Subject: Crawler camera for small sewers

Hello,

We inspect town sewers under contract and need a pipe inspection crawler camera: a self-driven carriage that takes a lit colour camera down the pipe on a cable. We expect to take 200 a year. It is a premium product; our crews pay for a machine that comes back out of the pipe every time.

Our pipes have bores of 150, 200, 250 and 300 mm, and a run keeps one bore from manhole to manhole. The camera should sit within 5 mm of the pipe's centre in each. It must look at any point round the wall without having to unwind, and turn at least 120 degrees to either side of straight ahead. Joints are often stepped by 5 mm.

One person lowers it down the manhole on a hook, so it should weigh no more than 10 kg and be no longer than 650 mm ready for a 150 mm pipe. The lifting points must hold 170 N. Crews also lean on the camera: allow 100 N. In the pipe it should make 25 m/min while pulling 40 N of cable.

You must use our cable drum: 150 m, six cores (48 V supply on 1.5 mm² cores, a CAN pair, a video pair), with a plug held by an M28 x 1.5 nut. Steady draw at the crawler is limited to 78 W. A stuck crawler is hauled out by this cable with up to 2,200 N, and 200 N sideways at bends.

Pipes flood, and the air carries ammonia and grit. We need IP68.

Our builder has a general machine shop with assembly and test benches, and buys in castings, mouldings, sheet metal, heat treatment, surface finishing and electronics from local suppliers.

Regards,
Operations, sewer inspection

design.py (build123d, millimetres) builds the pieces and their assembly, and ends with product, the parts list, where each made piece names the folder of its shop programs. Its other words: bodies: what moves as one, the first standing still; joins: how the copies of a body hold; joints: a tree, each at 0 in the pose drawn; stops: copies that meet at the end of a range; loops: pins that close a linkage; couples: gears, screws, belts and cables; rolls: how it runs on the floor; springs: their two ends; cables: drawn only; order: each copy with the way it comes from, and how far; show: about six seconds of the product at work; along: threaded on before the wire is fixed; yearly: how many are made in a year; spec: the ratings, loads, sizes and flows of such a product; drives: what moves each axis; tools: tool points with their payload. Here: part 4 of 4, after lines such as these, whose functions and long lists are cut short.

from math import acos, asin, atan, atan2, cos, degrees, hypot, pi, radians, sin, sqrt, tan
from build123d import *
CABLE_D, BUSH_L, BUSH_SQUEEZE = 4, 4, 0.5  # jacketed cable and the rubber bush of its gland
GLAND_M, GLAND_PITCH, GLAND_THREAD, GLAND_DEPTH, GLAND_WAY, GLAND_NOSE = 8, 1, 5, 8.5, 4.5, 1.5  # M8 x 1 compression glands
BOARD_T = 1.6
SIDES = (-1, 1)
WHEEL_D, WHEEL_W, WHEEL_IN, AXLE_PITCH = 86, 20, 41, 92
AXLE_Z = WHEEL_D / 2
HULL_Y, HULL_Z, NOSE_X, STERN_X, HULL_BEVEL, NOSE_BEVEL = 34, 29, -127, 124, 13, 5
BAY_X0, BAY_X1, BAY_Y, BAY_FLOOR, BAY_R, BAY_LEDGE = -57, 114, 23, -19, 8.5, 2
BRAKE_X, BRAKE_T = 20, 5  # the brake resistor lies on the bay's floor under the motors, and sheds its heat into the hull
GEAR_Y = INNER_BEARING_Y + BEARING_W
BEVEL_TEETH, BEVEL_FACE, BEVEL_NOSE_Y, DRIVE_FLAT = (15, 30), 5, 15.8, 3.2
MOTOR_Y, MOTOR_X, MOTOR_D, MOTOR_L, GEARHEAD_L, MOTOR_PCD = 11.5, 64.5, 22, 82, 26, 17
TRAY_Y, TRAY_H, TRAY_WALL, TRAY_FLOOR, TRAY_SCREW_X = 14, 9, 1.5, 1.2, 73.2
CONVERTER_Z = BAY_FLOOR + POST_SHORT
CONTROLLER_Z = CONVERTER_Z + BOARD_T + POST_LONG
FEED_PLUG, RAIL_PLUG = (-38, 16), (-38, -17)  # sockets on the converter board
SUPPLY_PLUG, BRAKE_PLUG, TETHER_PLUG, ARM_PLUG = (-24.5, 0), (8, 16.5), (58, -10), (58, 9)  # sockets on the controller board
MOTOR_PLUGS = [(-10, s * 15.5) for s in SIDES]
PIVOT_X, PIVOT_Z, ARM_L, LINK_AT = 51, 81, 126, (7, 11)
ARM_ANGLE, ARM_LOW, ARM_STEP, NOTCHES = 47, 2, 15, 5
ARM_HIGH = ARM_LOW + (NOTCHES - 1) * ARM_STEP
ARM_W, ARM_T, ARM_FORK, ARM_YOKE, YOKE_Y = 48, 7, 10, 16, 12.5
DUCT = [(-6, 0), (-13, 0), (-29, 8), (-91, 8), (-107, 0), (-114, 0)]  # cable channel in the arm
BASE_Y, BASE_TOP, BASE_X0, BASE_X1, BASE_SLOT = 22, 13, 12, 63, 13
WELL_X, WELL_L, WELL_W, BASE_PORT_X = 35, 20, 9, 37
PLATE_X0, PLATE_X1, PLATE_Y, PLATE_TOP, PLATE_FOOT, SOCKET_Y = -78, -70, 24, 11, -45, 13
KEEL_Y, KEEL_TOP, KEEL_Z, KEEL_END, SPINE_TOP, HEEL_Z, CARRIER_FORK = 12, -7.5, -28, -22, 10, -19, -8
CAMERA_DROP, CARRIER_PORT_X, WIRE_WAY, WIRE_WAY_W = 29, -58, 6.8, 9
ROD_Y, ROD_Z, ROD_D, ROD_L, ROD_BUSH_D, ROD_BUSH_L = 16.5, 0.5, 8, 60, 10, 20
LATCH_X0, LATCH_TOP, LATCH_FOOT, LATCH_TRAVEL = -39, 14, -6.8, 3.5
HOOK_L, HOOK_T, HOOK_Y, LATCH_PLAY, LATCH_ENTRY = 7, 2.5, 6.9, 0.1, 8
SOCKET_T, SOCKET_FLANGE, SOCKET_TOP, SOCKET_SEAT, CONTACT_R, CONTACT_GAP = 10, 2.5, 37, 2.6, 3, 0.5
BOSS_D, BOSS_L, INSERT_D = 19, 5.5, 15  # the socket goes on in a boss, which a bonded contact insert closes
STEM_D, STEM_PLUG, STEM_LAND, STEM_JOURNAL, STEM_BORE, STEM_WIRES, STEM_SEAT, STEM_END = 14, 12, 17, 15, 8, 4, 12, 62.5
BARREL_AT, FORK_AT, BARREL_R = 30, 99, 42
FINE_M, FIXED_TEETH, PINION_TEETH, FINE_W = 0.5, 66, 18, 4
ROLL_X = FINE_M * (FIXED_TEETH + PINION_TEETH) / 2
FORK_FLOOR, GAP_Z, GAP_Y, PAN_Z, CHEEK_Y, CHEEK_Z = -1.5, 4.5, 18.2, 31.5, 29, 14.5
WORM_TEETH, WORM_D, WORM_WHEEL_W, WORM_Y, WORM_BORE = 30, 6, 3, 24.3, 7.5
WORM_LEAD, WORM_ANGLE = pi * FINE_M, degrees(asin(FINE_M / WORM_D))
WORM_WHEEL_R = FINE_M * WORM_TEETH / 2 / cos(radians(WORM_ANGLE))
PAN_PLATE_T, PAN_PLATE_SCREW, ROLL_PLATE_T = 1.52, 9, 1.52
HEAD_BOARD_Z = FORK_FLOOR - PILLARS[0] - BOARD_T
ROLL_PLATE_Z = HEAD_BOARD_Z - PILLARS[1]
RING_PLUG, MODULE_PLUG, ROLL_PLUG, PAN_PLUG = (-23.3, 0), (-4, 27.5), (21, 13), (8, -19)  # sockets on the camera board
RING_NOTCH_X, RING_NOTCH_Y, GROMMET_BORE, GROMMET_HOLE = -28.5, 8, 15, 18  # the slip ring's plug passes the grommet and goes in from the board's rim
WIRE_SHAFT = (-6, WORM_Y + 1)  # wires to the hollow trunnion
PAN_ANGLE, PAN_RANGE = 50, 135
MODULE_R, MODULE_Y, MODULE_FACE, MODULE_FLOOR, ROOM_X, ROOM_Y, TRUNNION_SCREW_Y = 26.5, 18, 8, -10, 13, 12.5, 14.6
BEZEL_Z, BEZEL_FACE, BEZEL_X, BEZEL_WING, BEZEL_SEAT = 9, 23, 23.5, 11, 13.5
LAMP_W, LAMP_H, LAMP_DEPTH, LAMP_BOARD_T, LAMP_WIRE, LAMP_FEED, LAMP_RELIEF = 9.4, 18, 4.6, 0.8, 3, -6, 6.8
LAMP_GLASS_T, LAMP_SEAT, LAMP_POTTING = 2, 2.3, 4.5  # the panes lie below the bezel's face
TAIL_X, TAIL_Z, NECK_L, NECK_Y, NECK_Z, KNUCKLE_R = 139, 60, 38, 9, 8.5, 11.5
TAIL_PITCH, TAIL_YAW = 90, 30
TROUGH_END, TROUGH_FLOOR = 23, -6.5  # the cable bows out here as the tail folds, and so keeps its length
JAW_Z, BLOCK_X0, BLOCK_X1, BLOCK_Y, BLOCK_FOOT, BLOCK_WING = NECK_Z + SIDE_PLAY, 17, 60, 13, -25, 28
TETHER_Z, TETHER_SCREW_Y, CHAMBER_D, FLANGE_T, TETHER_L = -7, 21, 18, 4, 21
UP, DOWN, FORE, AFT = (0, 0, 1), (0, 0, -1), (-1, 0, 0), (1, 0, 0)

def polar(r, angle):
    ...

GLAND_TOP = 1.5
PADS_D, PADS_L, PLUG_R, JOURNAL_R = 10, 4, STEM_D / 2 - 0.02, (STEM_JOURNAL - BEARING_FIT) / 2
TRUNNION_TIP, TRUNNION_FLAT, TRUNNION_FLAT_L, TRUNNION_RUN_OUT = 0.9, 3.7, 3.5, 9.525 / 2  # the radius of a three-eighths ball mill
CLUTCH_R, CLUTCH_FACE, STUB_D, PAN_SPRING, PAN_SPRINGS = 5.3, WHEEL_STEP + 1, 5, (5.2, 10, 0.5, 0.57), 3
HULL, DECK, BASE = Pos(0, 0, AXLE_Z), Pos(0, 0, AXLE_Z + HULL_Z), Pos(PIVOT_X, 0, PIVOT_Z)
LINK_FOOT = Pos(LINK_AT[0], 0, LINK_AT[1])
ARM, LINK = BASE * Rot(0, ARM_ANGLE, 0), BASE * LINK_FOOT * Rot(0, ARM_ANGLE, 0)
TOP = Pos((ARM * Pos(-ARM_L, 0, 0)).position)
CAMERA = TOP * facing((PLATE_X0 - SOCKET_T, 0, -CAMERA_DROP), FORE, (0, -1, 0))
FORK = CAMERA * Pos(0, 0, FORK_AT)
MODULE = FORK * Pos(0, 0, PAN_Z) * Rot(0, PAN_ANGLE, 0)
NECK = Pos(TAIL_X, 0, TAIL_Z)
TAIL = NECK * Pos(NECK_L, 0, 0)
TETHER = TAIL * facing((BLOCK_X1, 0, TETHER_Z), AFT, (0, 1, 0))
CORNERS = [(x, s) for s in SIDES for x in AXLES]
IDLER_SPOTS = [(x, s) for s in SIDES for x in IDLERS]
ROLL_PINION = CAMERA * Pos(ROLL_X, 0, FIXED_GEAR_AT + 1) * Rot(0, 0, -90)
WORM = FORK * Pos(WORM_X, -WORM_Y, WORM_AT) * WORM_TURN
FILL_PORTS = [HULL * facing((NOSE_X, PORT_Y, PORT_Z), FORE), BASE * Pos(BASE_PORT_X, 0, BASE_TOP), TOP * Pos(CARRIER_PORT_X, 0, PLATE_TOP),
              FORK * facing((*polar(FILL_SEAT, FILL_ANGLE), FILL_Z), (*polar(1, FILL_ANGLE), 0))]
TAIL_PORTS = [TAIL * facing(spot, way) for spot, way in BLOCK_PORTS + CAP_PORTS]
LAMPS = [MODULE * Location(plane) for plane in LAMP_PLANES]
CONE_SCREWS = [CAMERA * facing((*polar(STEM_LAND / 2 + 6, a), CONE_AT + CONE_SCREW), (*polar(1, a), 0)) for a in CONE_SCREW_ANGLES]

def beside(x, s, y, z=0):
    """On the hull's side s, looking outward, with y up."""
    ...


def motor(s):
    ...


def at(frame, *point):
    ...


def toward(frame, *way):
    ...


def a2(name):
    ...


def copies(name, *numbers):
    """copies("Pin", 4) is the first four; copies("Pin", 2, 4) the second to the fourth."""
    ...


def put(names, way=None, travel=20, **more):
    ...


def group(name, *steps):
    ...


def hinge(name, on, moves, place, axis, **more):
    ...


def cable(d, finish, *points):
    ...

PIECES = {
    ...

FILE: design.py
    **{name: a2(size) for name, size in {
        "Cover screw": "ISO10642 M3x10", "Motor screw": "ISO4762 M2.5x8", "Mount screw": "ISO4762 M3x10", "Board screw": "ISO4762 M2.5x6", "Tray screw": "ISO4762 M2.5x6",
        "Deck screw": "ISO7380 M3x8", "Base screw": "ISO4762 M4x12", "Duct screw": "ISO4762 M2.5x6", "Socket screw": "ISO4762 M2.5x12", "Cone screw": "ISO4026 M4x6",
        "Plate screw": "ISO4762 M2.5x6", "Micro screw": "ISO4762 M1.6x3", "Pan plate screw": "ISO4762 M2x5", "Gear screw": "ISO4026 M2x2.5", "Cheek screw": "ISO7045 M2x6", "Valve screw": "ISO7045 M2x4",
        "Trunnion screw": "ISO4026 M2.5x4", "Sensor screw": "ISO4762 M2x6", "Bezel screw": "ISO4762 M2.5x10", "Clamp screw": "ISO7045 M2x5", "Cap screw": "ISO4762 M4x10", "Tether screw": "ISO4762 M4x45",
        "Cover dowel": "ISO2338 3x8", "Key pin": "ISO2338 2x5", "Pan stop": "ISO2338 2x4", "Skid screw": "ISO7380 M3x8", "Resistor screw": "ISO4762 M3x10"}.items()},
}
for piece_name, piece in PIECES.items():
    if "folder" in piece:
        piece["folder"] = piece_name.lower().replace(" ", "_")

SIDE_NAMES = {-1: "left", 1: "right"}
WHEELS = [f"{SIDE_NAMES[s]} {place} wheel" for s in SIDES for place in ("front", "middle", "rear")]
IDLER_NAMES = [f"{SIDE_NAMES[s]} {place} idler" for s in SIDES for place in ("front", "rear")]
AXLE_COPIES = ["Axle-1", "Axle-2", "Drive axle-1", "Axle-3", "Axle-4", "Drive axle-2"]
Y_AXIS, LOOK = (0, 1, 0), toward(MODULE)
BEVEL_RATIO, ROLL_RATIO = BEVEL_TEETH[1] / BEVEL_TEETH[0], FIXED_TEETH / PINION_TEETH
DRAWN = {"latch": LATCH_TRAVEL}


def hull_side(k, s):
    """Bearings, gears and cover of one side; k counts the sides from 0. Both bearings are pressed onto the axle by their inner rings, and slide into their seats; the seals go in last."""
    out, back, three, two = (0, s, 0), (0, -s, 0), (3 * k + 1, 3 * k + 3), (2 * k + 1, 2 * k + 2)
    steps = [put(copies("Idler pin", *two) + copies("Cover dowel", *two), out)]
    for n in range(three[0], three[1] + 1):
        steps += [group(f"axle {n}", put(AXLE_COPIES[n - 1]), put(f"Axle gear-{n}", back, 25), put([f"Inner bearing cone-{n}", f"Inner bearing cup-{n}"], back, 20),
                        put([f"Outer bearing cone-{n}", f"Outer bearing cup-{n}"], out, 25)), put(f"@axle {n}", out, 30)]
    for n in two:
        steps += [group(f"idler {n}", put(f"Idler-{n}"), put(f"Idler bush-{n}", out, 10)), put(f"@idler {n}", out, 12)]
    return steps + [
        put(f"Bevel wheel-{k + 1}", path=[[0, -s * 11, 0], [0, 0, 55]]), put(f"Bevel clip-{k + 1}", UP, 40),
        group(f"cover {k + 1}", put(f"Gear cover-{k + 1}"), put(copies("Housing seal", *three), back, 5), put(copies("Bearing housing", *three), back), put(f"Cover seal-{k + 1}", back, 5)),
        put(f"@cover {k + 1}", out, 30), put(copies("Cover screw", 12 * k + 1, 12 * k + 12), out, 15), put(copies("Axle seal", *three), out), put(copies("Axle seal", three[0] + 6, three[1] + 6), out)]


def on_camera(*way):
    return toward(CAMERA, *way)


LEFT, RIGHT, AHEAD, BEHIND = (0, -1, 0), (0, 1, 0), on_camera(*UP), on_camera(*DOWN)
ARM_UP, ARM_DOWN, ARM_OUT = toward(ARM), toward(ARM, *DOWN), toward(ARM, *FORE)
ORDER = [
    put("Chassis-1"), put("Skid plate-1", DOWN, 5), put(copies("Skid screw", 4), DOWN, 10), put("Fill valve-1", RIGHT, 15), *hull_side(0, -1), *hull_side(1, 1),
    put("Brake resistor-1", UP, 55), put("Resistor screw-1", UP, 55),
    *[group(f"pinion {k}", put(f"Bevel pinion-{k}"), put([f"Pinion bearing cone-{k}", f"Pinion bearing cup-{k}"], FORE, 10)) for k in (1, 2)],
    group("motors", put("Motor mount-1"), *[put([f"Drive motor-{k}", f"Drive motor shaft-{k}"], FORE, 25) for k in (1, 2)], put(copies("Motor screw", 8), AFT, 20), put("@pinion 1", AFT, 20), put("@pinion 2", AFT, 20)),
    put("@motors", path=[[-12, 0, 0], [0, 0, 55]]), put(copies("Mount screw", 2), UP, 55), put("Wire tray-1", UP, 25), put("Tray screw-1", UP, 25),
    put(copies("Short post", 4), UP, 60), put("Thermal pad-1", UP, 60), put("Converter board-1", UP, 50), put(copies("Long post", 2) + copies("Board screw", 2), UP, 50), put("Controller board-1", UP, 25), put(copies("Board screw", 3, 6), UP, 25),
    put("Cable bush-1", AFT, 40), put("Gland screw-1", AFT, 35), put(["Sealing ring-1", "Grease plug-1"], FORE, 10), put("Valve cap-1", FORE, 10), put("Rest buffer-1", UP, 25),

    group("neck", put("Neck-1"), put("Neck liner-1", AFT, 40), *[put(f"Neck bush-{k + 1}", way, 10) for k, way in enumerate((LEFT, RIGHT, DOWN, UP))]),
    put("@neck", UP, 30), put("Tail pin-1", LEFT), put("Tail pin-2", RIGHT),
    group("socket", put("Tether socket-1"), put("Tether contacts-1", AFT, 25), put("Tether seal-1", FORE, 8)),
    group("tail", put("Tail block-1"), put("Cable bush-4", FORE, 12), put("Gland screw-4", FORE, 12), put(["Tail pin-3", *copies("Yaw stop", 2)], UP, 20), put("@socket", AFT, 12), put(copies("Tether screw", 2), FORE, 50),
          *[put(f"Port plug-{k + 1}", toward(TAIL_PORTS[k]), 10) for k in (0, 1)]),
    put("@tail", DOWN, 20), put("Tail seal-1", UP, 5), put("Tail cap-1", UP, 10), put("Tail pin-4", UP, 25), put(copies("Cap screw", 4), UP, 25), *[put(f"Port plug-{k + 1}", toward(TAIL_PORTS[k]), 10) for k in (2, 3)],

    group("base", put("Arm base-1"), put("Arm bush-1", LEFT, 8), put("Arm bush-2", RIGHT, 8), put("Cable bush-2", FORE, 30), put("Gland screw-2", FORE, 30)),
    group("deck", put("Deck-1"), put("Base seal-1", UP, 5), put("@base", UP, 10), put(copies("Base screw", 4), UP, 25)),
    put("Deck seal-1", UP, 10), put("@deck", UP, 15), put(copies("Deck screw", 10), UP, 15),
    group("arm", put("Arm-1"), put(copies("Lowering bow", 2), ARM_UP, 10), put(copies("Index sector", 2), ARM_DOWN, 15), put("Sector pin-1", LEFT), put("Sector pin-2", RIGHT),
          put("Duct cover-1", ARM_UP, 10), put(copies("Duct screw", 4), ARM_DOWN, 12)),
    put("@arm", ARM_OUT, 25), put("Arm pin-1", LEFT, 25), put("Arm pin-2", RIGHT, 25),
    group("link", put("Link-1"), put(copies("Link bush", 2), LEFT, 15)), put("@link", UP, 20), put("Link pin-1", LEFT, 25),
    group("latch", put("Latch-1"), put(copies("Rod bush", 2), FORE, 25)), group("socket block", put("Socket block-1"), put("Socket contacts-1", BEHIND, 10), put("Stem seal-1", AHEAD, 10)),
    group("carrier", put("Carrier-1"), put("Arm bush-3", LEFT, 8), put("Arm bush-4", RIGHT, 8), put("Cable bush-3", AFT, 30), put("Gland screw-3", AFT, 30),
          put("@latch", path=[[LATCH_ENTRY, 0, 0], [0, 0, 25]]), put(copies("Latch spring", 2), UP, 25), put(copies("Guide rod", 2), FORE, 65),
          put("Socket seal-1", FORE, 5), put("@socket block", FORE, 10), put(copies("Socket screw", 4), FORE, 20)),
    put("@carrier", FORE, 35), put("Arm pin-3", LEFT, 25), put("Arm pin-4", RIGHT, 25), put("Link pin-2", LEFT, 25), put(copies("Sealing ring", 2, 3), UP, 5), put(copies("Valve cap", 2, 3), UP, 10),

    group("module", put("Module housing-1"), put("Module seal-1", DOWN, 5), put("Module seal-2", UP, 5), put("Image sensor-1", LOOK, 25), put(copies("Sensor screw", 2), LOOK, 35)),
    group("bezel", put("Bezel-1"), put("Window seal-1", LOOK, 5), put("Window-1", LOOK, 5), put(copies("Window clamp", 2), LOOK, 5), put(copies("Clamp screw", 4), LOOK, 10),
          *[put(f"{name}-{k + 1}", toward(place), 15) for k, place in enumerate(LAMPS) for name in ("Lead sleeve", "Lamp board", "Lamp screw", "Lamp window")]),
    group("pan drive", put("Pan plate-1"), put(["Pan motor-1", "Pan motor shaft-1"], BEHIND, 15), put(copies("Micro screw", 3, 4), AHEAD, 15), put("Worm-1", AHEAD, 12), put("Gear screw-2", toward(WORM, 0, 1, 0), 6)),
    group("roll drive", put("Roll plate-1"), put("Ring grommet-1", AHEAD, 6), put(["Roll motor-1", "Roll motor shaft-1"], AHEAD, 15), put(copies("Micro screw", 2), BEHIND, 15), put("Roll pinion-1", BEHIND, 12),
          put("Gear screw-1", toward(ROLL_PINION, 0, 1, 0), 6)),
    group("valve", put("Relief valve-1"), put("Valve seal-1", BEHIND, 5)),
    group("fork", put("Fork-1"), put(["Fork liner-1", "Fill valve-2"], BEHIND, 30), put("Pan stop-1", UP, 15), put("@valve", AHEAD, 60), put(copies("Valve screw", 2), AHEAD, 55),
          put("@pan drive", BEHIND, 50), put(copies("Pan plate screw", 2), BEHIND, 40),
          *[put(f"{name}-{k}", way, 15) for k, way in ((1, DOWN), (2, UP)) for name in ("Trunnion seal", "Pan bush")],
          put("@module", AHEAD, 60), put("Drive trunnion-1", DOWN, 20), put("Hollow trunnion-1", UP, 20), put(copies("Trunnion screw", 2), LOOK, 30),
          put("Worm wheel-1", DOWN, 10, lead=2 * pi * WORM_WHEEL_R / tan(radians(WORM_ANGLE)), at=at(MODULE)), *[put(name, DOWN, 10) for name in (*copies("Pan clutch spring", PAN_SPRINGS), "Clutch washer-1", "Clutch screw-1")],
          put("Bezel gasket-1", LOOK, 30), put("@bezel", LOOK, 30), put(copies("Bezel screw", 4), LOOK, 25),
          put("Cheek seal-1", DOWN, 12), put("Lower cheek cover-1", DOWN, 12), put(copies("Cheek screw", 4), DOWN, 15),
          put("Cheek seal-2", UP, 12), put("Upper cheek cover-1", UP, 12), put(copies("Cheek screw", 5, 8), UP, 15),
          put(copies("Front pillar", 3), BEHIND, 25), put("Camera board-1", BEHIND, 20), put(copies("Rear pillar", 3), BEHIND, 15), put("@roll drive", BEHIND, 40), put(copies("Plate screw", 3), BEHIND, 12),
          put("Fork seal-1", BEHIND, 55), put("Sealing ring-4", toward(FILL_PORTS[3]), 10), put("Valve cap-4", toward(FILL_PORTS[3]), 12)),
    group("barrel", put("Barrel-1"), put(["Head bearing cone-1", "Head bearing cup-1"], BEHIND, 15), put("Abutment ring-1", BEHIND, 12), put("Barrel seal-1", BEHIND, 10), put("Barrel seal-2", BEHIND, 8),
          put(["Head bearing cone-2", "Head bearing cup-2"], AHEAD, 55)),
    group("camera", put("Stem-1"), put("Key pin-1", UP, 10), put("Camera contacts-1", BEHIND, 10), put(["Slip ring stator-1", "Slip ring rotor-1"], AHEAD, 20), put("Cone-1", AHEAD, 60),
          *[put(f"Cone screw-{k + 1}", toward(place), 15) for k, place in enumerate(CONE_SCREWS)],
          put("@barrel", AHEAD, 40), put("Fixed gear-1", AHEAD, 50), put("Roll clutch spring-1", AHEAD, 45), put("Roll clutch nut-1", AHEAD, 45), put("@fork", AHEAD, 50)),
    put("@camera", AHEAD, 15), put("Lock screw-1", DOWN, 12),

    *[step for k, (x, s) in enumerate(CORNERS, 1) for step in (
        group(f"wheel {k}", put(f"Hub-{k}"), put(f"Tyre-{k}", in_place="poured"), put(f"Grit shield-{k}", (0, -s, 0), 12)), put(f"@wheel {k}", (0, s, 0), 20), put(f"Wheel screw-{k}", (0, s, 0), 18))],
]

# Rails: 48 V from the surface unit, fused 5 A; 150 m of tether with 1.5 mm2 power cores leave 35 V at the peak of 3.6 A, and lift the crawler's ground by 6.3 V.
#   The surface unit's emergency stop cuts this feed, and a watchdog stops the bridges when CAN falls silent.
#   24 V 5 A from the converter board to the controller board: boards and camera take 12 W, and with both sides stalled 118 W at most.
#   The processor reads the rail and both motor currents, and folds them back to 1.2 A after 2 s, or when the rail sags.
#   What the motors feed back goes from 28 V through a chopper into the brake resistor, 2.8 A at most; the tyres skid before that is reached.
#   12 V and 3.3 V from regulators on the controller board; the camera takes its 12 V, 1.2 A at most, through an electronic fuse of 1.4 A, and makes its own 3.3 V.
# Wheel motors, 24 V, 1.2 A running, limited to 2.9 A: bridges U3 and U4 of the controller board; the same six-way lead, on a 3 A plug, feeds each encoder 3.3 V and brings it back.
# Both CAN transceivers work with 25 V of common mode and bear 60 V; feed, CAN and video are clamped where they come in, and the surface unit takes the video through a transformer.
#   The camera unplugs, so its board clamps CAN and video again at the slip ring's socket.
# Hull and head each have a pressure sensor for 2 bar absolute and more on their board, by which the fill is set and a leak is seen. 12 V, CAN and video go up the arm, through the socket's contacts and the slip ring.
# Roll and pan motors, 12 V, limited to 0.29 A, with encoders: bridges U3 and U4 of the camera board. Its tilt sensor finds the roll's zero.
#   At power-up, and after its clutch has slipped, the pan runs against its stop pin at low current and counts from there.
# Lamps, in series at a constant 0.24 A and about 18 V, and image sensor, 12 V 0.1 A, with its focus line: from the camera board through the upper cheek and the hollow trunnion.
# The slip ring's lead is plugged in with the fork drawn out; its spare turn then lies behind the camera board.
TAIL_HEIGHT, ON_CONVERTER, ON_CONTROLLER, ON_HEAD_BOARD = TAIL_Z - AXLE_Z, CONVERTER_Z + BOARD_T, CONTROLLER_Z + BOARD_T, HEAD_BOARD_Z + BOARD_T
IN_TRAY, LOOP_R, LOOP_Z = CONTROLLER_Z + TRAY_H - 3, 10.5, HEAD_BOARD_Z - 6
CABLES = [
    cable(CABLE_D, "black rubber", ("tail", TAIL, (BLOCK_X1, 0, TETHER_Z), FORE), ("tail", TAIL, (BLOCK_X0 + 22, 0, -2), (-1, 0, 0.4)), ("tail", TAIL, (BLOCK_X0 + GLAND_DEPTH + 3, 0, 0), FORE),
          ("tail", TAIL, (BLOCK_X0 - GLAND_TOP, 0, 0), FORE), ("neck", NECK, (NECK_L - 5, 0, 0), FORE), ("neck", NECK, (TROUGH_END, 0, 0), FORE), ("frame", HULL, (STERN_X + GLAND_TOP, 0, TAIL_HEIGHT), FORE),
          ("frame", HULL, (BAY_X1, 0, TAIL_HEIGHT), FORE)),
    cable(1.2, "grey plastic", ("frame", HULL, (BAY_X1, 0, TAIL_HEIGHT), FORE), ("frame", HULL, (95, -9, IN_TRAY - 1), FORE), ("frame", HULL, (70, -9, IN_TRAY + 1), FORE),
          ("frame", HULL, (TETHER_PLUG[0] + 4, TETHER_PLUG[1], ON_CONTROLLER + 8), FORE), ("frame", HULL, (*TETHER_PLUG, ON_CONTROLLER), DOWN)),
    cable(1.6, "red plastic", ("frame", HULL, (BAY_X1, 0, TAIL_HEIGHT), FORE), ("frame", HULL, (95, -5, TAIL_HEIGHT), FORE), ("frame", HULL, (70, -5, IN_TRAY + 1), FORE), ("frame", HULL, (40, 0, 27), FORE),
          ("frame", HULL, (-28, 10, 27), FORE), ("frame", HULL, (*FEED_PLUG, 10), DOWN), ("frame", HULL, (*FEED_PLUG, ON_CONVERTER), DOWN)),
    cable(1.6, "red plastic", ("frame", HULL, (*RAIL_PLUG, ON_CONVERTER), UP), ("frame", HULL, (*RAIL_PLUG, 8), UP), ("frame", HULL, (-31, -5, 25), (1, 1, 0)), ("frame", HULL, (*SUPPLY_PLUG, ON_CONTROLLER), DOWN)),
    *[cable(1.6, "blue plastic", ("frame", HULL, (MOTOR_X - MOTOR_L - 2.5, s * MOTOR_Y, 4), FORE), ("frame", HULL, (-34, s * MOTOR_Y, 14), UP), ("frame", HULL, (-20, s * 13, 26), AFT),
            ("frame", HULL, (*plug, ON_CONTROLLER), DOWN)) for s, plug in zip(SIDES, MOTOR_PLUGS)],
    cable(1.6, "white plastic", ("frame", HULL, (BRAKE_X - 15, 0, BAY_FLOOR + BRAKE_T / 2), FORE), ("frame", HULL, (-10, 0, BAY_FLOOR + 4), FORE), ("frame", HULL, (-20, 0, -3), (-0.5, 0, 1)),
          ("frame", HULL, (-35, 3, 15), UP), ("frame", HULL, (-20, 7, 27), AFT), ("frame", HULL, (BRAKE_PLUG[0] - 6, BRAKE_PLUG[1] - 3, 27), AFT), ("frame", HULL, (*BRAKE_PLUG, ON_CONTROLLER), DOWN)),
    cable(1.2, "grey plastic", ("frame", HULL, (*ARM_PLUG, ON_CONTROLLER), UP), ("frame", HULL, (ARM_PLUG[0] + 4, ARM_PLUG[1], ON_CONTROLLER + 8), AFT), ("frame", HULL, (70, 10, IN_TRAY + 1), AFT),
          ("frame", HULL, (105, 10, IN_TRAY), AFT), ("frame", HULL, (105, 1, IN_TRAY), FORE), ("frame", HULL, (PIVOT_X + WELL_X + 5, 0, IN_TRAY), FORE),  # slack to plug in with the deck lifted
          ("frame", BASE, (WELL_X, 0, -11), UP), ("frame", BASE, (WELL_X - 6, 0, 0), FORE), ("frame", BASE, (BASE_SLOT + GLAND_DEPTH + 3, 0, 0), FORE)),
    cable(CABLE_D, "black rubber", ("frame", BASE, (BASE_SLOT + GLAND_DEPTH + 3, 0, 0), FORE), ("frame", BASE, (BASE_SLOT - GLAND_TOP, 0, 0), FORE), ("arm", ARM, (-ARM_FORK - 1, 0, 0), FORE),
          ("arm", ARM, (-33, DUCT[2][1], 0), FORE), ("arm", ARM, (-87, DUCT[2][1], 0), FORE), ("arm", ARM, (ARM_YOKE - ARM_L, 0, 0), FORE),
          ("carrier", TOP, (CARRIER_FORK + GLAND_TOP, 0, 0), FORE), ("carrier", TOP, (PLATE_X0 + WIRE_WAY, 0, 0), FORE)),
    cable(0.6, "grey plastic", ("carrier", TOP, (PLATE_X0 + WIRE_WAY, 0, 0), FORE), ("carrier", TOP, (PLATE_X0 + WIRE_WAY - 3, 0, -5), DOWN),
          ("carrier", TOP, (PLATE_X0 + (BOSS_L + WIRE_WAY) / 2, 0, BOSS_D / 2 + 2 - CAMERA_DROP), DOWN), ("carrier", TOP, (PLATE_X0 + (BOSS_L + WIRE_WAY) / 2, 0, CONTACT_R + 2 - CAMERA_DROP), DOWN),
          ("carrier", TOP, (PLATE_X0 + BOSS_L, 0, CONTACT_R - 1 - CAMERA_DROP), (-1, 0, -1))),
    cable(2.5, "grey plastic", ("carrier", CAMERA, (0, 0, PADS_L - STEM_PLUG), UP), ("carrier", CAMERA, (0, 0, STEM_END - 14), UP)),
    cable(1.2, "grey plastic", ("head", CAMERA, (0, 0, STEM_END + 5), UP), ("head", FORK, (0, -5, LOOP_Z - 1), LEFT),
          *[("head", FORK, (*polar(LOOP_R, angle), LOOP_Z + angle / 200), (*polar(1, angle + 90), 0)) for angle in (-30, 60, 150, 240, 330, 420)],
          ("head", FORK, (-20, 3, HEAD_BOARD_Z - 4), FORE), ("head", FORK, (RING_NOTCH_X - 4.5, 0, HEAD_BOARD_Z + 0.5), UP), ("head", FORK, (RING_NOTCH_X + 1, 0, ON_HEAD_BOARD + 2.5), AFT)),
    cable(1, "blue plastic", ("head", FORK, (*ROLL_PLUG, ON_HEAD_BOARD), UP), ("head", FORK, (ROLL_X, 6, ROLL_PLATE_Z + 26.5), (0, -1, 0))),
    cable(1, "blue plastic", ("head", FORK, (*PAN_PLUG, ON_HEAD_BOARD), UP), ("head", FORK, (2, -20, ON_HEAD_BOARD + 6), FORE), ("head", FORK, (-3.2, -20.5, HEAD_BOARD_Z), DOWN),
          ("head", FORK, (-5.5, -22, FORK_FLOOR - PAN_PLATE_T - 26.5), (-1, -1, -1))),
    cable(1.2, "grey plastic", ("head", FORK, (*MODULE_PLUG, ON_HEAD_BOARD), UP), ("head", FORK, (*WIRE_SHAFT, FORK_FLOOR), UP), ("head", FORK, (*WIRE_SHAFT, PAN_Z - 14), UP),
          ("head", FORK, (-5.5, WIRE_SHAFT[1] + 1.5, PAN_Z - 6.5), (0.3, 0.5, 1)), ("head", FORK, (-2.5, CHEEK_Y, PAN_Z - 2), (1, 0, 0.6)),
          ("module", MODULE, (0, WORM_Y + 1, 0), (0, -1, 0)), ("module", MODULE, (0, ROOM_Y - TRUNNION_TIP, 0), (0, -1, 0)), ("module", MODULE, (0, 8.5, MODULE_FLOOR + 2), DOWN)),
    *[cable(0.8, "white plastic", ("module", MODULE, (s * 9.5, -6, MODULE_FLOOR + 2), UP), ("module", MODULE, (s * 8, -6, 4), UP), ("module", place, (0, LAMP_FEED, -LAMP_RELIEF - LAMP_POTTING - 1), UP),
            ("module", place, (0, LAMP_FEED, -LAMP_DEPTH), UP)) for s, place in zip(SIDES, LAMPS)],
]

product = {
    "name": "Pipe inspection crawler",
    "yearly": 200,
    "pieces": PIECES,
    "bodies": {
        "frame": ["Chassis-1"],
        **{name: [AXLE_COPIES[k - 1], *(f"{part}-{k}" for part in ("Axle gear", "Inner bearing cone", "Outer bearing cone", "Grit shield", "Hub", "Tyre", "Wheel screw")),
                  *([f"Bevel wheel-{k // 3}", f"Bevel clip-{k // 3}"] if k % 3 == 0 else [])] for k, name in enumerate(WHEELS, 1)},
        **{name: [f"Idler-{k}", f"Idler bush-{k}"] for k, name in enumerate(IDLER_NAMES, 1)},
        **{f"{SIDE_NAMES[s]} motor": [f"Drive motor shaft-{k}", f"Bevel pinion-{k}", f"Pinion bearing cone-{k}"] for k, s in enumerate(SIDES, 1)},
        "arm": ["Arm-1", "Duct cover-1", *copies("Duct screw", 4), *copies("Lowering bow", 2), *copies("Index sector", 2), *copies("Sector pin", 2), *copies("Arm pin", 4)],
        "link": ["Link-1", *copies("Link bush", 2)],
        "carrier": ["Carrier-1", "Arm bush-3", "Arm bush-4", "Link pin-2", *copies("Guide rod", 2), *copies("Latch spring", 2), "Cable bush-3", "Gland screw-3", "Sealing ring-3", "Valve cap-3", "Socket contacts-1", "Socket seal-1",
                    "Socket block-1", *copies("Socket screw", 4), "Lock screw-1", "Stem-1", "Key pin-1", "Stem seal-1", "Camera contacts-1", "Cone-1", *copies("Cone screw", 3), *copies("Head bearing cone", 2),
                    "Abutment ring-1", "Fixed gear-1", "Roll clutch spring-1", "Roll clutch nut-1", "Slip ring stator-1"],
        "latch": ["Latch-1", *copies("Rod bush", 2)],
        "head": ["Barrel-1", *copies("Barrel seal", 2), *copies("Head bearing cup", 2), "Slip ring rotor-1", "Fork-1", "Fork liner-1", "Fork seal-1", "Sealing ring-4", "Valve cap-4", *copies("Front pillar", 3), *copies("Rear pillar", 3),
                 "Camera board-1", "Roll plate-1", "Ring grommet-1", *copies("Plate screw", 3), "Roll motor-1", "Pan plate-1", "Pan motor-1", *copies("Micro screw", 4), *copies("Pan plate screw", 2), *copies("Trunnion seal", 2),
                 *copies("Pan bush", 2), *copies("Cheek seal", 2), "Lower cheek cover-1", "Upper cheek cover-1", *copies("Cheek screw", 8), "Relief valve-1", "Valve seal-1", *copies("Valve screw", 2), "Fill valve-2", "Pan stop-1"],
        "roll pinion": ["Roll pinion-1", "Roll motor shaft-1", "Gear screw-1"],
        "worm": ["Worm-1", "Pan motor shaft-1", "Gear screw-2"],
        "module": ["Module housing-1", *copies("Module seal", 2), *copies("Lead sleeve", 2), "Drive trunnion-1", "Worm wheel-1", *copies("Pan clutch spring", PAN_SPRINGS), "Clutch washer-1", "Clutch screw-1",
                   "Hollow trunnion-1", *copies("Trunnion screw", 2), "Image sensor-1", *copies("Sensor screw", 2), "Bezel gasket-1", "Bezel-1",
                   *copies("Bezel screw", 4), "Window seal-1", "Window-1", *copies("Window clamp", 2), *copies("Clamp screw", 4), *copies("Lamp board", 2), *copies("Lamp screw", 2), *copies("Lamp window", 2)],
        "neck": ["Neck-1", "Neck liner-1", *copies("Neck bush", 4)],
        "tail": ["Tail block-1", "Tail cap-1", "Tail seal-1", "Tail pin-3", "Tail pin-4", *copies("Yaw stop", 2), "Cable bush-4", "Gland screw-4", *copies("Cap screw", 4), *copies("Port plug", 4),
                 "Tether socket-1", "Tether seal-1", "Tether contacts-1", *copies("Tether screw", 2)],
    },

    "joins": [
        *[join for k in range(1, 7) for join in (
            [f"Inner bearing cone-{k}", AXLE_COPIES[k - 1], "press"], [f"Outer bearing cone-{k}", AXLE_COPIES[k - 1], "press"], [f"Bearing housing-{k}", f"Gear cover-{(k + 2) // 3}", "press"],
            [f"Axle seal-{k}", f"Bearing housing-{k}", "press"], [f"Axle seal-{k + 6}", f"Bearing housing-{k}", "press"], [f"Grit shield-{k}", f"Hub-{k}", "press"], [f"Tyre-{k}", f"Hub-{k}", "overmould"])],
        *[[name, "Chassis-1", "press"] for name in copies("Idler pin", 4) + copies("Cover dowel", 4) + ["Tail pin-1", "Tail pin-2", "Rest buffer-1"]],
        *[[f"Idler bush-{k}", f"Idler-{k}", "press"] for k in range(1, 5)], *[[f"Bevel clip-{k}", f"Drive axle-{k}", "snap"] for k in (1, 2)],
        *[join for k in (1, 2) for join in ([f"Pinion bearing cone-{k}", f"Bevel pinion-{k}", "press"], [f"Pinion bearing cup-{k}", "Motor mount-1", "press"])],
        *[[name, "Arm base-1", "press"] for name in ("Arm bush-1", "Arm bush-2", "Link pin-1")],
        *[[name, "Arm-1", "press"] for name in copies("Arm pin", 4) + copies("Sector pin", 2)], *[[f"Sector pin-{k}", f"Index sector-{k}", "press"] for k in (1, 2)],
        *[[name, "Arm-1", "stake"] for name in copies("Lowering bow", 2)], *[[name, "Link-1", "press"] for name in copies("Link bush", 2)],
        *[[name, "Carrier-1", "press"] for name in ("Arm bush-3", "Arm bush-4", "Link pin-2", "Guide rod-1", "Guide rod-2")], *[[name, "Latch-1", "press"] for name in copies("Rod bush", 2)],
        ["Socket contacts-1", "Socket block-1", "glue"], ["Camera contacts-1", "Stem-1", "glue"], ["Slip ring stator-1", "Stem-1", "glue"],
        ["Key pin-1", "Stem-1", "press"], ["Ring grommet-1", "Roll plate-1", "press"],
        *[[name, "Barrel-1", "press"] for name in copies("Barrel seal", 2) + copies("Head bearing cup", 2)], *[[name, "Fork-1", "press"] for name in (*copies("Pan bush", 2), "Pan stop-1")],
        *[[name, "Bezel-1", "glue"] for name in copies("Lamp board", 2) + copies("Lamp window", 2) + copies("Lead sleeve", 2)],
        *[[name, "Neck-1", "press"] for name in copies("Neck bush", 4)], *[[name, "Tail block-1", "press"] for name in ("Tail pin-3", *copies("Yaw stop", 2))],
        ["Tail pin-4", "Tail cap-1", "press"], ["Tether contacts-1", "Tether socket-1", "glue"], ["Neck liner-1", "Neck-1", "press"], ["Fork liner-1", "Fork-1", "press"],
        ["Fill valve-1", "Chassis-1", "press"], ["Fill valve-2", "Fork-1", "press"], ["Thermal pad-1", "Chassis-1", "glue"],
    ],
    "joints": [
        *[hinge(name, "frame", name, at(beside(x, s, GEAR_Y)), Y_AXIS) for name, (x, s) in zip(WHEELS + IDLER_NAMES, CORNERS + IDLER_SPOTS)],
        *[hinge(f"{SIDE_NAMES[s]} motor", "frame", f"{SIDE_NAMES[s]} motor", at(motor(s)), AFT) for s in SIDES],
        hinge("lift", "frame", "arm", at(BASE), Y_AXIS, range=[ARM_LOW - ARM_ANGLE, ARM_HIGH - ARM_ANGLE], after=DRAWN, holds_by=["Latch-1", "Index sector-1"]),
        hinge("level", "arm", "carrier", at(TOP), Y_AXIS), hinge("link", "frame", "link", at(LINK), Y_AXIS),
        {"name": "latch", "type": "slide", "on": "carrier", "moves": "latch", "at": at(TOP, LATCH_X0, 0, ROD_Z), "axis": list(FORE), "range": [0, LATCH_TRAVEL]},
        hinge("rotate", "carrier", "head", at(FORK), AHEAD), hinge("roll pinion", "head", "roll pinion", at(ROLL_PINION), AHEAD),
        hinge("pan", "head", "module", at(MODULE), UP, range=[-PAN_RANGE - PAN_ANGLE, PAN_RANGE - PAN_ANGLE]), hinge("worm", "head", "worm", at(WORM), AHEAD),
        hinge("tail pitch", "frame", "neck", at(NECK), LEFT, range=[0, TAIL_PITCH]), hinge("tail yaw", "neck", "tail", at(TAIL), UP, range=[-TAIL_YAW, TAIL_YAW], holds_by="load"),
    ],
    "loops": [{"between": ["link", "carrier"], "at": at(TOP * LINK_FOOT), "axis": list(Y_AXIS)}],
    "stops": [
        {"joint": "lift", "at": ARM_LOW - ARM_ANGLE, "between": ["Carrier-1", "Rest buffer-1"]}, {"joint": "lift", "at": ARM_HIGH - ARM_ANGLE, "between": ["Carrier-1", "Arm-1"]},
        {"joint": "latch", "at": 0, "between": ["Latch-1", "Index sector-1"]}, {"joint": "latch", "at": LATCH_TRAVEL, "between": ["Latch-1", "Carrier-1"]},
        *[{"joint": "pan", "at": s * PAN_RANGE - PAN_ANGLE, "between": ["Hollow trunnion-1", "Pan stop-1"]} for s in SIDES],
        *[{"joint": "tail pitch", "at": angle, "between": ["Neck-1", "Chassis-1"]} for angle in (0, TAIL_PITCH)],
        *[{"joint": "tail yaw", "at": s * TAIL_YAW, "between": ["Yaw stop-1", "Neck-1"]} for s in SIDES],
    ],
    "couples": [
        *[{"follows": follower, "drive": driver, "ratio": -1, "between": pair} for k in (0, 1) for j in (1, 0) for follower, driver, pair in (
            (IDLER_NAMES[2 * k + j], WHEELS[3 * k + j + 1], [f"Idler-{2 * k + j + 1}", f"Axle gear-{3 * k + j + 2}"]),
            (WHEELS[3 * k + j], IDLER_NAMES[2 * k + j], [f"Axle gear-{3 * k + j + 1}", f"Idler-{2 * k + j + 1}"]))],
        *[{"follows": f"{SIDE_NAMES[s]} motor", "drive": WHEELS[3 * k - 1], "ratio": s * BEVEL_RATIO, "between": [f"Bevel pinion-{k}", f"Bevel wheel-{k}"]} for k, s in enumerate(SIDES, 1)],
        {"follows": "roll pinion", "drive": "rotate", "ratio": ROLL_RATIO, "between": ["Roll pinion-1", "Fixed gear-1"]},
        {"follows": "pan", "drive": "worm", "ratio": -1 / WORM_TEETH, "between": ["Worm wheel-1", "Worm-1"]},
    ],
    "springs": [{"copy": f"Latch spring-{k}", "from": ["carrier", at(TOP, PLATE_X1, s * ROD_Y, ROD_Z)], "to": ["latch", at(TOP, LATCH_X0, s * ROD_Y, ROD_Z)]} for k, s in enumerate(SIDES, 1)],
    "drives": [
        *[{"joint": WHEELS[3 * k - 1], "by": [f"Drive motor-{k}", f"Drive motor shaft-{k}"], "rated": 1.2, "peak": 3, "speed": 710} for k in (1, 2)],
        {"joint": "rotate", "by": ["Roll motor-1", "Roll motor shaft-1"], "rated": 0.1, "peak": 0.4, "speed": 160},
        {"joint": "worm", "by": ["Pan motor-1", "Pan motor shaft-1"], "rated": 0.015, "peak": 0.06, "speed": 1200},
    ],
    "tools": [{"on": "Window-1", "at": at(MODULE, 0, 0, BEZEL_FACE), "payload_kg": 0}],
    "rolls": {"along": list(FORE), "wheels": [[name, f"Tyre-{k}"] for k, name in enumerate(WHEELS, 1)]},
    "cables": CABLES,
    "order": ORDER,
    "show": [
        {"move": {"latch": LATCH_TRAVEL}, "seconds": 0.3}, {"move": {"lift": ARM_LOW - ARM_ANGLE, "worm": WORM_TEETH * PAN_ANGLE}, "seconds": 1}, {"move": {"latch": 0}, "seconds": 0.3},
        {"light": True, "seconds": 0.2}, {"move": {"roll": 300, "tail yaw": 15}, "seconds": 1.5},
        {"move": {"latch": LATCH_TRAVEL}, "seconds": 0.3}, {"move": {"lift": 0, "tail yaw": 0}, "seconds": 1}, {"move": {"latch": 0}, "seconds": 0.3},
        {"move": {"worm": WORM_TEETH * (PAN_ANGLE - 90)}, "seconds": 0.8}, {"move": {"rotate": 360}, "seconds": 1.8}, {"move": {"worm": WORM_TEETH * (PAN_ANGLE + 90)}, "seconds": 1},
    ],
    "spec": {"grams": 8000,
             "size": [None, 2 * (WHEEL_IN + WHEEL_W), None], "volts": 48, "watts": 78, "ip": 68,
             "loads": [{"on": "Tether socket-1", "newtons": 2200, "way": list(AFT), "at": at(TETHER, 0, 0, TETHER_L)},
                       {"on": "Tether socket-1", "newtons": 200, "way": list(RIGHT), "at": at(TETHER, 0, 0, TETHER_L)},  # a side pull against the yaw stops
                       {"on": "Barrel-1", "newtons": 100, "way": list(DOWN), "at": at(FORK, 0, BARREL_R, -15)},  # a hand on the camera
                       *[{"on": f"Lowering bow-{k}", "newtons": 85, "way": ARM_UP} for k in (1, 2)],  # twice the crawler's weight on the hook
                       *[{"in": name, "bar": 0.7} for name in ("Chassis-1", "Barrel-1")]]},
}
